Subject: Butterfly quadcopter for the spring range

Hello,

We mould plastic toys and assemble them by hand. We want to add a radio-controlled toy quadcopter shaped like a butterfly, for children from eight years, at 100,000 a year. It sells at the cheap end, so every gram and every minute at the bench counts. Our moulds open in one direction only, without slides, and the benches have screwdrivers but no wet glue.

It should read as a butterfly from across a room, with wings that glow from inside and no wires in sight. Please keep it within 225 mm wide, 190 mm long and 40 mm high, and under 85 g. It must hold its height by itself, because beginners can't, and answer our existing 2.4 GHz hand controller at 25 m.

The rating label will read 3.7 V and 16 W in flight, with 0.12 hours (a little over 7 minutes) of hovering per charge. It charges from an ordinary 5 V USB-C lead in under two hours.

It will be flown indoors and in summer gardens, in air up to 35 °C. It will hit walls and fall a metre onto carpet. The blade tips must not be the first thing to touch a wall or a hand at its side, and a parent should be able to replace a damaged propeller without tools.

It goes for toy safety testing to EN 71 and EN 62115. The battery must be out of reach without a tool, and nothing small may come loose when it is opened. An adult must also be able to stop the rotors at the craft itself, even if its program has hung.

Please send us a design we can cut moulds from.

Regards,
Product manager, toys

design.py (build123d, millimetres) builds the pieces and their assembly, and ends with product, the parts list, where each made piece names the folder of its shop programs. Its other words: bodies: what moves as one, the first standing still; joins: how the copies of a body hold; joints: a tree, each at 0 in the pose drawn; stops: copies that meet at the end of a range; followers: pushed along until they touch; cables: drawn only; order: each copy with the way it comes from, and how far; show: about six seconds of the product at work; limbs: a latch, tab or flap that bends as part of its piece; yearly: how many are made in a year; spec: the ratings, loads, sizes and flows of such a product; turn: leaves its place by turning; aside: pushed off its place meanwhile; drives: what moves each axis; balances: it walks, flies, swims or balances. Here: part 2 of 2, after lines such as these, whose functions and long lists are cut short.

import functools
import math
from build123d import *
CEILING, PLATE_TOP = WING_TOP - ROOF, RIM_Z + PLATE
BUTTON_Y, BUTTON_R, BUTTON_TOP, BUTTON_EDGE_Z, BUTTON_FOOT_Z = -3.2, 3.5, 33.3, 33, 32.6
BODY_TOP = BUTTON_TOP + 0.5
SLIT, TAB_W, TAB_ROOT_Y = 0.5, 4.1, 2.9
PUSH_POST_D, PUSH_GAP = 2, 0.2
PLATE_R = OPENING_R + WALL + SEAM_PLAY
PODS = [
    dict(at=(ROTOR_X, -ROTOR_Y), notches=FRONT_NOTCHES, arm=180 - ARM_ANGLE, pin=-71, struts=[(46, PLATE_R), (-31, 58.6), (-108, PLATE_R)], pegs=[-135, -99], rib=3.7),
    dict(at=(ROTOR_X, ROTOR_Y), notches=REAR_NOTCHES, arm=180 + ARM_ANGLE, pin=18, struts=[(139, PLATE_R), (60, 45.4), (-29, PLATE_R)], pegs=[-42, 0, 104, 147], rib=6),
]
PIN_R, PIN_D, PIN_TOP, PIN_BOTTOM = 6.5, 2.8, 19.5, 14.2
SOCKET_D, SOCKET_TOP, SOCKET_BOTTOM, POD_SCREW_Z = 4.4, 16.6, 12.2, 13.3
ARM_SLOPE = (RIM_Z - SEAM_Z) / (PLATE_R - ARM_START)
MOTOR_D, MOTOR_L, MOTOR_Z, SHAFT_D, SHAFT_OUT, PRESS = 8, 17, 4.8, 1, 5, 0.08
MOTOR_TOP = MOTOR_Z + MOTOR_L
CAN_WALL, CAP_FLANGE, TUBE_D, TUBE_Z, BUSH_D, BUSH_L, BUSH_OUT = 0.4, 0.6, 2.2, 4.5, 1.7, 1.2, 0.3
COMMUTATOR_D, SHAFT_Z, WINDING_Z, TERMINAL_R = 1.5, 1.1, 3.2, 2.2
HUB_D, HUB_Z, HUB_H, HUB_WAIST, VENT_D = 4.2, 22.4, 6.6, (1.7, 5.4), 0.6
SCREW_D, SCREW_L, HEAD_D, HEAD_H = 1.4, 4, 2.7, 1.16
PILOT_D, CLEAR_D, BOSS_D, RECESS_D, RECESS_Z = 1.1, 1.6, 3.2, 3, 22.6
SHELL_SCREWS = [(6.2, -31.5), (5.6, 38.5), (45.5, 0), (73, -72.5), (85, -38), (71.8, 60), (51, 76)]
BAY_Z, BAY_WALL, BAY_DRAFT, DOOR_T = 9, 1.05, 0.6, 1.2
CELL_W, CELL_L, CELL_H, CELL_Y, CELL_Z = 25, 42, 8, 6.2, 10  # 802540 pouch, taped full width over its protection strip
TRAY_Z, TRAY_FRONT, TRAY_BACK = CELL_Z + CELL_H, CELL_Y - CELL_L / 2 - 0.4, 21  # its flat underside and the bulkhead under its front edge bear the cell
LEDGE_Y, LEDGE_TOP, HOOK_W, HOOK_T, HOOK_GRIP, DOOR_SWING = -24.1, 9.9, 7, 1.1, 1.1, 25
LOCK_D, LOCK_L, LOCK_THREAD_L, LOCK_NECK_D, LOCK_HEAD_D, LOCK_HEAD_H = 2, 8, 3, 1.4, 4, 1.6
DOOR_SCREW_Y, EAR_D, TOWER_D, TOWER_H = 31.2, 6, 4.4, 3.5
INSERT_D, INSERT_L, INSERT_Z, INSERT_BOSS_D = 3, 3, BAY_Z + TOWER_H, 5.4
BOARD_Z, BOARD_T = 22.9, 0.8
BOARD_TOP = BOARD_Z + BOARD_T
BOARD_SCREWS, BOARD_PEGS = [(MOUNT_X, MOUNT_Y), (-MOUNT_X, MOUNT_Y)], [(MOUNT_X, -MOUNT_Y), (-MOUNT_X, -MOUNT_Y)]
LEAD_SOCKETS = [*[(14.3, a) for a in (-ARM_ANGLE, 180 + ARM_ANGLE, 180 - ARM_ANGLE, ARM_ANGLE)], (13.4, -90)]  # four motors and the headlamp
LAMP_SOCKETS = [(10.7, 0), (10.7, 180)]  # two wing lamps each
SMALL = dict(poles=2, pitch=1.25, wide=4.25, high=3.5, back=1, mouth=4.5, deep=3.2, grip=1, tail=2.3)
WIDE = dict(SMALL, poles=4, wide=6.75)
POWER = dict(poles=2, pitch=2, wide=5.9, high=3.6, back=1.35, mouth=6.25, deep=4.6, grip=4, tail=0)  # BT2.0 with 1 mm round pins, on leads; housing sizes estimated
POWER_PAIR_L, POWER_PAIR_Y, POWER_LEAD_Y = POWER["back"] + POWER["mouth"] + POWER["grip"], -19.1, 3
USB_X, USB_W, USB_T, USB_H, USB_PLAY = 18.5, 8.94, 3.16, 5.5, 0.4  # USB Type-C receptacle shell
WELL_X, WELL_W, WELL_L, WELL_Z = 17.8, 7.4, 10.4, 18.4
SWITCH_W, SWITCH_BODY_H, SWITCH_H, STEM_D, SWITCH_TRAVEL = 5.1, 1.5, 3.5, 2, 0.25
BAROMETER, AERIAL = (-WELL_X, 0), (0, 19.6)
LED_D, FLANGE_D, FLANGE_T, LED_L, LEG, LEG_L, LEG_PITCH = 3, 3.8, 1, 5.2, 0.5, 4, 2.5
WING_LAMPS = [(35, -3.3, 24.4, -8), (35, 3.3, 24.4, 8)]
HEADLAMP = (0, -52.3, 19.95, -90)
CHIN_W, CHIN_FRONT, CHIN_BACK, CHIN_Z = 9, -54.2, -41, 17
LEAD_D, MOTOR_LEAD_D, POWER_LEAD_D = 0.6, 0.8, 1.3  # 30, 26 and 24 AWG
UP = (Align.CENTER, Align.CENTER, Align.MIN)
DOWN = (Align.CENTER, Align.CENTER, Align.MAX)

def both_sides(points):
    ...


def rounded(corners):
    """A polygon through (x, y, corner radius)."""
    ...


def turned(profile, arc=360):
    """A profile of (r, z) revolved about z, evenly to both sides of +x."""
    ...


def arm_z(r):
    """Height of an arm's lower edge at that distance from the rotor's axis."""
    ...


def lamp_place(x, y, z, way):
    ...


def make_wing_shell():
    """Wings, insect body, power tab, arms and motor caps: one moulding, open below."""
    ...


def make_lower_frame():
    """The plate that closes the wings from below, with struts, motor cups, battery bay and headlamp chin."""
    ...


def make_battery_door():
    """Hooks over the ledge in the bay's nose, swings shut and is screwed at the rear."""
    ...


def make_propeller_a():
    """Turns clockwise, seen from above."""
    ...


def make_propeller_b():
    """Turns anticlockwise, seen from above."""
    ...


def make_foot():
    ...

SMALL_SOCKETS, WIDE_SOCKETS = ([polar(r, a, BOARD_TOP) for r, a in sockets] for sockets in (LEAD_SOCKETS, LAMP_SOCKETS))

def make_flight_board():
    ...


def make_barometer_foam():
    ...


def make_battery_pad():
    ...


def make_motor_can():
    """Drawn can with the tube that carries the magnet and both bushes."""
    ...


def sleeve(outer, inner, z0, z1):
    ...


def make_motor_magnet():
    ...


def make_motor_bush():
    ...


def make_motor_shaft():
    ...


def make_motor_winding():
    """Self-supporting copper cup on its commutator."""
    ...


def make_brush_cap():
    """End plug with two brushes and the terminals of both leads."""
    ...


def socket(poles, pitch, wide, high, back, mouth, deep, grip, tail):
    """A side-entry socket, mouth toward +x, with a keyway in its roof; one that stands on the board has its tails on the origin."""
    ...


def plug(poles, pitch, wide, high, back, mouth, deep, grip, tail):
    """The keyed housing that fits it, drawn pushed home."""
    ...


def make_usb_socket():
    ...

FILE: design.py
def make_switch_body():
    with BuildPart() as body:
        Box(SWITCH_W, SWITCH_W, SWITCH_BODY_H, align=UP)
        add(turned([(0, 0.5), (1.7, 0.5), (1.7, 1.2), (STEM_D / 2 + 0.05, 1.2), (STEM_D / 2 + 0.05, SWITCH_BODY_H), (0, SWITCH_BODY_H)]), mode=Mode.SUBTRACT)
    return body.part


def make_switch_stem():
    return turned([(0, 0.5 + SWITCH_TRAVEL), (1.65, 0.5 + SWITCH_TRAVEL), (1.65, 1.2), (STEM_D / 2, 1.2), (STEM_D / 2, SWITCH_H), (0, SWITCH_H)])


def make_led():
    with BuildPart() as led:
        with BuildSketch(Plane.XZ):
            add(rounded([(0, 0, 0), (FLANGE_D / 2, 0, 0), (FLANGE_D / 2, FLANGE_T, 0), (LED_D / 2, FLANGE_T, 0), (LED_D / 2, LED_L, LED_D / 2 - 0.05), (0, LED_L, 0)]))
        revolve(axis=Axis.Z)
        with GridLocations(LEG_PITCH, 0, 2, 1):
            Box(LEG, LEG, LEG_L, align=DOWN)
    return led.part


def make_battery():
    with BuildPart() as cell:
        Box(CELL_W, CELL_L, CELL_H, align=UP)
        fillet(cell.edges(), 1.5)
    return cell.part


def make_screw():
    with BuildPart() as screw:
        add(turned([(0, -SCREW_L), (0.15, -SCREW_L), (SCREW_D / 2, 1.12 - SCREW_L), (SCREW_D / 2, 0), (HEAD_D / 2, 0), (HEAD_D / 2, 0.65), (0.95, HEAD_H), (0, HEAD_H)]))
        with Locations((0, 0, HEAD_H)), PolarLocations(0, 2, 0, 180):
            Box(1.5, 0.35, 0.7, align=DOWN, mode=Mode.SUBTRACT)
    return screw.part


def make_door_screw():
    r, neck, shoulder = LOCK_D / 2, LOCK_NECK_D / 2, LOCK_THREAD_L - LOCK_L
    with BuildPart() as screw:
        add(turned([(0, -LOCK_L), (r - 0.25, -LOCK_L), (r, 0.25 - LOCK_L), (r, shoulder), (neck, shoulder), (neck, 0), (LOCK_HEAD_D / 2, 0), (LOCK_HEAD_D / 2, 0.7), (1.2, LOCK_HEAD_H), (0, LOCK_HEAD_H)]))
        with Locations((0, 0, LOCK_HEAD_H)), PolarLocations(0, 2, 0, 180):
            Box(2, 0.5, 1, align=DOWN, mode=Mode.SUBTRACT)
    return screw.part


def make_insert():
    return sleeve(INSERT_D, LOCK_D, -INSERT_L, 0)


# ---- Places
# The rotors in the order front left, front right, rear right, rear left: (pod, side, 1 if anticlockwise)
ROTORS = [(PODS[0], 1, -1), (PODS[0], -1, 1), (PODS[1], -1, -1), (PODS[1], 1, 1)]
ROTOR_NAMES = ["front left rotor", "front right rotor", "rear right rotor", "rear left rotor"]


def sided(side, x, y, z, way):
    """A place on the +x side, or its mirror image on the other."""
    return Location((side * x, y, z), way if side > 0 else 180 - way)


AXES = [Location((side * pod["at"][0], pod["at"][1], 0)) for pod, side, hand in ROTORS]
MOTORS = [sided(side, *pod["at"], MOTOR_Z, pod["arm"]) for pod, side, hand in ROTORS]
LAMPS = [Rot(0, 0, a) * lamp_place(*lamp) for r, a in LAMP_SOCKETS for lamp in WING_LAMPS]
POWER_PAIR = Location((POWER["back"] - POWER_PAIR_L / 2, POWER_PAIR_Y, BAY_Z))
UPWARD, LYING = Rot(180, 0, 0), Location(Plane.YZ)


# ---- Leads: pole 1 is plus, red or white, and ends on pin 1, which lies at -y in each header
PLUG_END = SMALL["mouth"] + SMALL["grip"]
PLUG_Z = SMALL["high"] / 2
BEND_R = 3 * POWER_LEAD_D


def way(place, x, y, z, direction):
    """A point of a lead and its direction there, both given in a part's own coordinates."""
    start, ahead = ((place * Pos(Vector(x, y, z) + Vector(direction) * k)).position for k in (0, 1))
    return ["airframe", list(start), list(ahead - start)]


def lead(colour, through, d=LEAD_D):
    return {"d": d, "finish": f"{colour} plastic", "through": through}


def motor_lead(motor, header, pole, colour):
    """From the brush cap up the duct and along the arm to the plug."""
    y, rise = pole * MOTOR_LEAD_D / 2, (1, 0, ARM_SLOPE)
    points = [(TERMINAL_R, 4.1, (1, 0, 0)), (3, 4.1, (1, 0, 0)), (5.4, 6.5, (0, 0, 1)), (4.6, 16.1, (0, 0, 1)), *[(r, arm_z(r) + 1.2, rise) for r in (6.9, 20, PLATE_R)]]
    return lead(colour, [way(motor, r, y, z - MOTOR_Z, d) for r, z, d in points] + [way(header, PLUG_END, -pole * SMALL["pitch"] / 2, PLUG_Z, (-1, 0, 0))], MOTOR_LEAD_D)


def wing_lead(n, pole, colour):
    """From its own cavity of the plug straight across the wing's root to a leg of the LED."""
    cavity = (2 * (n % 2) - 1 - pole / 2) * WIDE["pitch"]
    return lead(colour, [way(WIDE_SOCKETS[n // 2], PLUG_END, cavity, PLUG_Z, (1, 0, 0)), way(LAMPS[n], -LEG_L, -pole * LEG_PITCH / 2, 0, (1, 0, 0))])


def head_lead(pole, colour):
    return lead(colour, [way(SMALL_SOCKETS[4], PLUG_END, -pole * SMALL["pitch"] / 2, PLUG_Z, (1, 0, 0)), way(Location(), -pole * 0.8, CHIN_BACK, PLATE_TOP + 0.9, (0, -1, -0.2)),
                         way(lamp_place(*HEADLAMP), -LEG_L, -pole * LEG_PITCH / 2, 0, (1, 0, 0))])


def nose_loop(side, pole):
    """From one end of the mated pair up and back over it, in the bay's nose."""
    x, z, y = side * POWER_PAIR_L / 2, BAY_Z + POWER["high"] / 2, POWER_PAIR_Y + 1.1 + pole * 0.7
    return [(x, POWER_PAIR_Y + pole * POWER["pitch"] / 2, z, (side, 0, 0)), (x + side * BEND_R, y, z + BEND_R, (0, 0, 1)), (x, y - 0.4, z + 2 * BEND_R, (-side, 0, 0))]


def battery_lead(pole, colour):
    """From the plug through the gap in the bulkhead to the cell's protection strip."""
    end = (-0.5 + pole * 0.8, CELL_Y - CELL_L / 2, TRAY_Z - 2.6, (-0.3, 1, -0.3))
    return lead(colour, [way(Location(), *point) for point in (*nose_loop(1, pole), end)], POWER_LEAD_D)


def board_lead(pole, colour):
    """From the socket along the tunnel and up to the board. It is 40 long: with the cell out, the socket hangs 25 clear of the bay's mouth."""
    x, z = -pole * POWER["pitch"] / 2, BOARD_Z - BEND_R
    points = [*nose_loop(-1, pole), (x, TRAY_FRONT + 1.5, z, (0, 1, 0)), (x, POWER_LEAD_Y - BEND_R, z, (0, 1, 0)), (x, POWER_LEAD_Y, BOARD_Z, (0, 0, 1))]
    return lead(colour, [way(Location(), *point) for point in points], POWER_LEAD_D)


def copies(name, *numbers):
    return [f"{name}-{n}" for n in numbers]


if __name__ == "__main__":
    prop_a, prop_b, foot, screw, led = make_propeller_a(), make_propeller_b(), make_foot(), make_screw(), make_led()
    can, magnet, bush, shaft, winding, brush_cap = make_motor_can(), make_motor_magnet(), make_motor_bush(), make_motor_shaft(), make_motor_winding(), make_brush_cap()
    small_socket, small_plug, wide_socket, wide_plug = socket(**SMALL), plug(**SMALL), socket(**WIDE), plug(**WIDE)
    assembly = Compound(children=[
        Location() * make_lower_frame(),  # Lower frame-1
        Location() * make_wing_shell(),  # Wing shell-1
        Pos(0, 0, BAY_Z - DOOR_T) * make_battery_door(),  # Battery door-1
        *[axis * Pos(0, 0, HUB_Z) * prop_a for axis in AXES[0::2]],  # Propeller A
        *[axis * Pos(0, 0, HUB_Z) * prop_b for axis in AXES[1::2]],  # Propeller B
        *[axis * foot for axis in AXES],  # Foot
        *[motor * can for motor in MOTORS],  # Motor can
        *[motor * magnet for motor in MOTORS],  # Motor magnet
        *[motor * Pos(0, 0, z) * bush for motor in MOTORS for z in (TUBE_Z, MOTOR_L + BUSH_OUT - BUSH_L)],  # Motor bush
        *[motor * brush_cap for motor in MOTORS],  # Motor brush cap
        *[motor * shaft for motor in MOTORS],  # Motor shaft
        *[motor * winding for motor in MOTORS],  # Motor winding
        Pos(0, 0, BOARD_Z) * make_flight_board(),  # Flight board-1
        Pos(*BAROMETER, WELL_Z) * make_barometer_foam(),  # Barometer foam-1
        Pos(0, BUTTON_Y, BOARD_TOP) * make_switch_body(),  # Power switch-1
        Pos(0, BUTTON_Y, BOARD_TOP) * make_switch_stem(),  # Switch stem-1
        Pos(USB_X, 0, BOARD_Z) * UPWARD * make_usb_socket(),  # Charging socket-1
        *[place * small_socket for place in SMALL_SOCKETS],  # Lead socket
        *[place * small_plug for place in SMALL_SOCKETS],  # Lead plug
        *[place * wide_socket for place in WIDE_SOCKETS],  # Lamp socket
        *[place * wide_plug for place in WIDE_SOCKETS],  # Lamp plug
        POWER_PAIR * socket(**POWER),  # Battery socket-1
        POWER_PAIR * plug(**POWER),  # Battery plug-1
        Pos(0, CELL_Y, CELL_Z) * make_battery(),  # Battery-1
        Pos(0, CELL_Y, BAY_Z) * make_battery_pad(),  # Battery pad-1
        *[place * LYING * led for place in LAMPS],  # Wing LED
        lamp_place(*HEADLAMP) * LYING * led,  # Head LED-1
        *[Pos(x, y, BOARD_TOP) * screw for x, y in BOARD_SCREWS],  # Screw
        *[Pos(x, y, RECESS_Z) * UPWARD * screw for x, y in both_sides(SHELL_SCREWS)],  # Screw
        *[sided(side, *pod["at"], POD_SCREW_Z, pod["pin"]) * Pos(PIN_R, 0) * UPWARD * screw for pod, side, hand in ROTORS],  # Screw
        Pos(0, DOOR_SCREW_Y, INSERT_Z) * UPWARD * make_insert(),  # Door insert-1
        Pos(0, DOOR_SCREW_Y, BAY_Z - DOOR_T) * UPWARD * make_door_screw(),  # Door screw-1
    ])

FOUR, FIVE, POLES = range(1, 5), range(1, 6), ((1, "red"), (-1, "black"))
PROPELLERS = ["Propeller A-1", "Propeller B-1", "Propeller A-2", "Propeller B-2"]
TAB_BOX, TAB_SWING = BUTTON_R + SLIT / 2, math.degrees((PUSH_GAP + SWITCH_TRAVEL) / (TAB_ROOT_Y - BUTTON_Y))
PINK, MOTOR = "#ff86c0 plastic", "816 coreless motor 3.7 V 8 W, 50000 rpm idle, shaft 1.0 x 5, set of 2 CW and 2 CCW"
product = {
    "name": "Butterfly toy quadcopter",
    "yearly": 100000,
    "pieces": {
        "Wing shell": {"folder": "wing_shell", "material": "PP", "finish": PINK},
        "Lower frame": {"folder": "lower_frame", "material": "PP", "finish": PINK},
        "Battery door": {"folder": "battery_door", "material": "ABS", "finish": PINK},
        "Propeller A": {"folder": "propeller_a", "material": "PP", "finish": "black plastic"},
        "Propeller B": {"folder": "propeller_b", "material": "PP", "finish": "black plastic"},
        "Foot": {"folder": "foot", "material": "TPE", "finish": "black rubber"},
        "Flight board": {"folder": "flight_board", "material": "FR4", "finish": "green plastic"},
        "Barometer foam": {"folder": "barometer_foam", "material": "foam", "finish": "black rubber"},
        "Battery pad": {"folder": "battery_pad", "material": "foam", "finish": "black rubber"},
        "Motor can": {"bought": MOTOR, "material": "steel", "finish": "nickel", "grams": 1.3},
        "Motor magnet": {"bought": MOTOR, "material": "steel", "finish": "blackened steel", "grams": 1.6},
        "Motor bush": {"bought": MOTOR, "material": "sintered bronze", "finish": "bronze", "grams": 0.01},
        "Motor brush cap": {"bought": MOTOR, "material": "PA6", "finish": "black plastic", "grams": 0.1},
        "Motor shaft": {"bought": MOTOR, "material": "steel", "finish": "steel", "grams": 0.13},
        "Motor winding": {"bought": MOTOR, "material": "copper", "finish": "copper", "grams": 0.6},
        "Power switch": {"bought": "tactile switch TS-1187A 5.1 x 5.1 x 3.5, 12 V 50 mA", "finish": "steel", "grams": 0.08},
        "Switch stem": {"bought": "tactile switch TS-1187A 5.1 x 5.1 x 3.5, 12 V 50 mA", "finish": "brass", "grams": 0.03},
        "Charging socket": {"bought": "USB-C receptacle, vertical, GT-USB-7051, 5 V 3 A", "finish": "steel", "grams": 0.4},
        "Lead socket": {"bought": "header 2 poles 1.25 mm, PicoBlade 53048-0210, 2.5 A", "material": "PA6", "finish": "white plastic", "grams": 0.07},
        "Lead plug": {"bought": "plug 2 poles 1.25 mm, PicoBlade 51021-0200, 2.5 A", "material": "PA6", "finish": "white plastic", "grams": 0.04},
        "Lamp socket": {"bought": "header 4 poles 1.25 mm, PicoBlade 53048-0410, 1 A", "material": "PA6", "finish": "white plastic", "grams": 0.12},
        "Lamp plug": {"bought": "plug 4 poles 1.25 mm, PicoBlade 51021-0400, 1 A", "material": "PA6", "finish": "white plastic", "grams": 0.07},
        "Battery socket": {"bought": "socket 2 poles BT2.0, on a flying lead, 9 A", "material": "PA6", "finish": "white plastic", "grams": 0.15},
        "Battery plug": {"bought": "plug 2 poles BT2.0, 9 A", "material": "PA6", "finish": "white plastic", "grams": 0.12},
        "Battery": {"bought": "lithium polymer battery 802540, 3.7 V 550 mAh 25C, with protection board", "finish": "aluminium", "grams": 15},
        "Wing LED": {"bought": "LED 3", "finish": "clear"},
        "Head LED": {"bought": "LED 3", "finish": "white plastic"},
        "Screw": {"bought": "TAPPING 1.4x4"},
        "Door screw": {"bought": "captive screw M2 x 8, pan head, cross recess, neck 1.4 x 5", "material": "steel", "finish": "zinc steel", "grams": 0.25,
                       "threads": [{"male": True, "d": LOCK_D, "pitch": 0.4, "from": [0, 0, LOCK_THREAD_L - LOCK_L], "to": [0, 0, -LOCK_L]}]},
        "Door insert": {"bought": "INSERT M2x3"},
    },
    "bodies": {
        "airframe": ["Lower frame-1"],
        **{name: [f"Motor shaft-{n}", f"Motor winding-{n}", propeller_copy] for n, (name, propeller_copy) in enumerate(zip(ROTOR_NAMES, PROPELLERS), 1)},
        "switch stem": ["Switch stem-1"],
    },
    "joins": [
        ["Wing shell-1", "Lower frame-1", "snap"],
        ["Wing shell-1", "Lower frame-1", "press"],
        ["Door insert-1", "Lower frame-1", "press"],
        *[[f"Foot-{n}", "Lower frame-1", "snap"] for n in FOUR],
        *[[f"Motor can-{n}", "Lower frame-1", "press"] for n in FOUR],
        *[[PROPELLERS[n - 1], f"Motor shaft-{n}", "press"] for n in FOUR],
        *[[part, "Flight board-1", "solder"] for part in [*copies("Lead socket", *FIVE), *copies("Lamp socket", 1, 2), "Charging socket-1", "Power switch-1"]],
        *[[f"Lead plug-{n}", f"Lead socket-{n}", "press"] for n in FIVE],  # all plugs hold by their sprung contacts and pull out by hand
        *[[f"Lamp plug-{n}", f"Lamp socket-{n}", "press"] for n in (1, 2)],
        ["Battery plug-1", "Battery socket-1", "press"],
        ["Battery pad-1", "Battery door-1", "glue"],
    ],
    "joints": [
        *[{"name": name, "type": "hinge", "on": "airframe", "moves": name, "at": [axis.position.X, axis.position.Y, MOTOR_TOP], "axis": [0, 0, hand]}
          for name, axis, (pod, side, hand) in zip(ROTOR_NAMES, AXES, ROTORS)],
        {"name": "power switch", "type": "slide", "on": "airframe", "moves": "switch stem", "at": [0, BUTTON_Y, BOARD_TOP + SWITCH_BODY_H], "axis": [0, 0, -1], "range": [0, SWITCH_TRAVEL]},
    ],
    "stops": [{"joint": "power switch", "at": end, "between": ["Switch stem-1", "Power switch-1"]} for end in (0, SWITCH_TRAVEL)],
    "limbs": [{"name": "power button", "of": "Wing shell-1", "box": [[-TAB_BOX, BUTTON_Y - TAB_BOX, BOARD_TOP], [TAB_BOX, TAB_ROOT_Y, BODY_TOP + 0.5]],
               "at": [0, TAB_ROOT_Y, BUTTON_FOOT_Z], "axis": [1, 0, 0], "range": [0, TAB_SWING]}],
    "followers": [{"joint": "power switch", "between": ["Switch stem-1", "power button"], "toward": -1}],
    # The motors give 0.70 mN m per A and have 0.68 ohm. They hover at about 18,000 rpm on 1.5 A, and reach their peak at the board's limit of 2.3 A.
    "drives": [{"joint": name, "by": [f"Motor can-{n}", f"Motor winding-{n}"], "rated": 0.00105, "peak": 0.0015, "speed": 134000} for n, name in enumerate(ROTOR_NAMES, 1)],
    "balances": True,
    # Rails: VBAT 3.7 V from the cell through the flying lead on J1, 4.7 A hovering and 9 A at most. +2V8 from regulator U5, 50 mA. VBUS 5 V from USB-C J2 to charger U6, 0.45 A.
    # Motors: Q1 to Q4 (5 A each, with 3 A freewheel diodes) through sockets J3 to J6 and a pair of leads in each arm. There are no brakes or encoders.
    # Shunts R22 to R25 give the controller each motor's current: it holds this to 2.3 A, under the plugs' 2.5 A, and cuts a rotor that stays blocked for 0.3 s.
    # Lamps: Q5 through J7 and J8 (two wing LEDs each, one wire to a cavity) and J9 (headlamp, behind diode D8; charger U6 also lights it until the cell is full).
    # Sensors: gyroscope and accelerometer U3 and barometer U4, on the board's I2C bus; thermistor R26 over the cell, on the charger. Radio: U2 with the quarter-wave wire in the tail, whose far end is free.
    # Stop: the power button SW1 carries only a signal. Through Q6 it holds the controller in reset whatever its program does, so the gates are pulled down and all motors are dead.
    "cables": [
        *[motor_lead(motor, header, pole, colour) for motor, header, (pod, side, hand) in zip(MOTORS, SMALL_SOCKETS, ROTORS)
          for pole, colour in zip((1, -1), ("red", "blue") if hand < 0 else ("white", "black"))],
        *[wing_lead(n, pole, colour) for n in range(len(LAMPS)) for pole, colour in POLES],
        *[head_lead(pole, colour) for pole, colour in POLES],
        *[route(pole, colour) for route in (battery_lead, board_lead) for pole, colour in POLES],
        lead("white", [way(Pos(*AERIAL, BOARD_TOP), 0, y, z, d) for y, z, d in ((0, 0, (0, 0, 1)), (2.2, 2.2, (0, 1, 0)), (27, 2.2, (0, 1, 0)))]),
    ],
    "order": [
        {"put": ["Lower frame-1"]},
        {"put": ["Door insert-1"], "from": [0, 0, -1], "travel": 8},
        {"put": copies("Foot", *FOUR), "from": [0, 0, -1], "travel": 6},
        *[{"put": [*[f"Motor {part}-{n}" for part in ("can", "magnet", "brush cap", "shaft", "winding")], *copies("Motor bush", 2 * n - 1, 2 * n)], "from": [0, 0, 1], "travel": 25} for n in FOUR],
        {"put": ["Barometer foam-1"], "from": [0, 0, 1], "travel": 8},
        {"group": "flight controller", "steps": [
            {"put": ["Flight board-1"]},
            {"put": ["Power switch-1", "Switch stem-1"], "from": [0, 0, 1], "travel": 6},
            {"put": [*copies("Lead socket", *FIVE), *copies("Lamp socket", 1, 2)], "from": [0, 0, 1], "travel": 6},
            {"put": ["Charging socket-1"], "from": [0, 0, -1], "travel": 6},
        ]},
        # The board's lead is soldered on, and its socket goes down through the hatch first
        {"put": ["@flight controller"], "from": [0, 0, 1], "travel": 15},
        {"put": copies("Screw", 1, 2), "from": [0, 0, 1], "travel": 10},
        *[{"put": [name], "path": [[4 * math.cos(math.radians(a)), 4 * math.sin(math.radians(a)), 0], [0, 0, 10]]}
          for name, (r, a) in zip(copies("Lead plug", *FIVE) + copies("Lamp plug", 1, 2), LEAD_SOCKETS + LAMP_SOCKETS)],
        {"put": [*copies("Wing LED", *FOUR), "Head LED-1"], "from": [0, 0, 1], "travel": 10},
        {"put": ["Wing shell-1"], "from": [0, 0, 1], "travel": 25},
        {"put": copies("Screw", *range(3, 3 + 2 * len(SHELL_SCREWS) + len(ROTORS))), "from": [0, 0, -1], "travel": 25},
        # Socket and plug are joined outside the bay, each on its lead; then the cell goes in and the pair is laid in the nose
        {"group": "battery pair", "steps": [{"put": ["Battery socket-1"]}, {"put": ["Battery plug-1"], "from": [1, 0, 0], "travel": 6}]},
        {"put": ["Battery-1"], "from": [0, 0, -1], "travel": 20},
        {"put": ["@battery pair"], "from": [0, 0, -1], "travel": 15},
        {"group": "door", "steps": [{"put": ["Battery door-1"]}, {"put": ["Battery pad-1"], "from": [0, 0, 1], "travel": 5}]},
        {"put": ["@door"], "turn": {"at": [0, LEDGE_Y, LEDGE_TOP], "axis": [-1, 0, 0], "angle": DOOR_SWING}, "path": [[0, 1.6, -0.7], [0, 0, -15]],
         "aside": dict.fromkeys(("Battery socket-1", "Battery plug-1"), [0, 0, 3])},
        {"put": ["Door screw-1"], "from": [0, 0, -1], "travel": 12},
        {"put": PROPELLERS, "from": [0, 0, 1], "travel": 12},
    ],
    "show": [
        {"move": {"power button": TAB_SWING}, "seconds": 0.4},
        {"move": {"power button": 0}, "light": True, "seconds": 0.4},
        {"move": dict.fromkeys(ROTOR_NAMES, 540), "seconds": 1.4},
        {"move": dict.fromkeys(ROTOR_NAMES, 2160), "seconds": 2, "steady": True},
        {"move": dict(zip(ROTOR_NAMES, (3960, 3240, 3960, 3240))), "seconds": 1.8, "steady": True},
    ],
    "spec": {"size": [201, 170, 33], "grams": 68, "volts": 3.7, "watts": 16, "run_hours": 0.12},
}
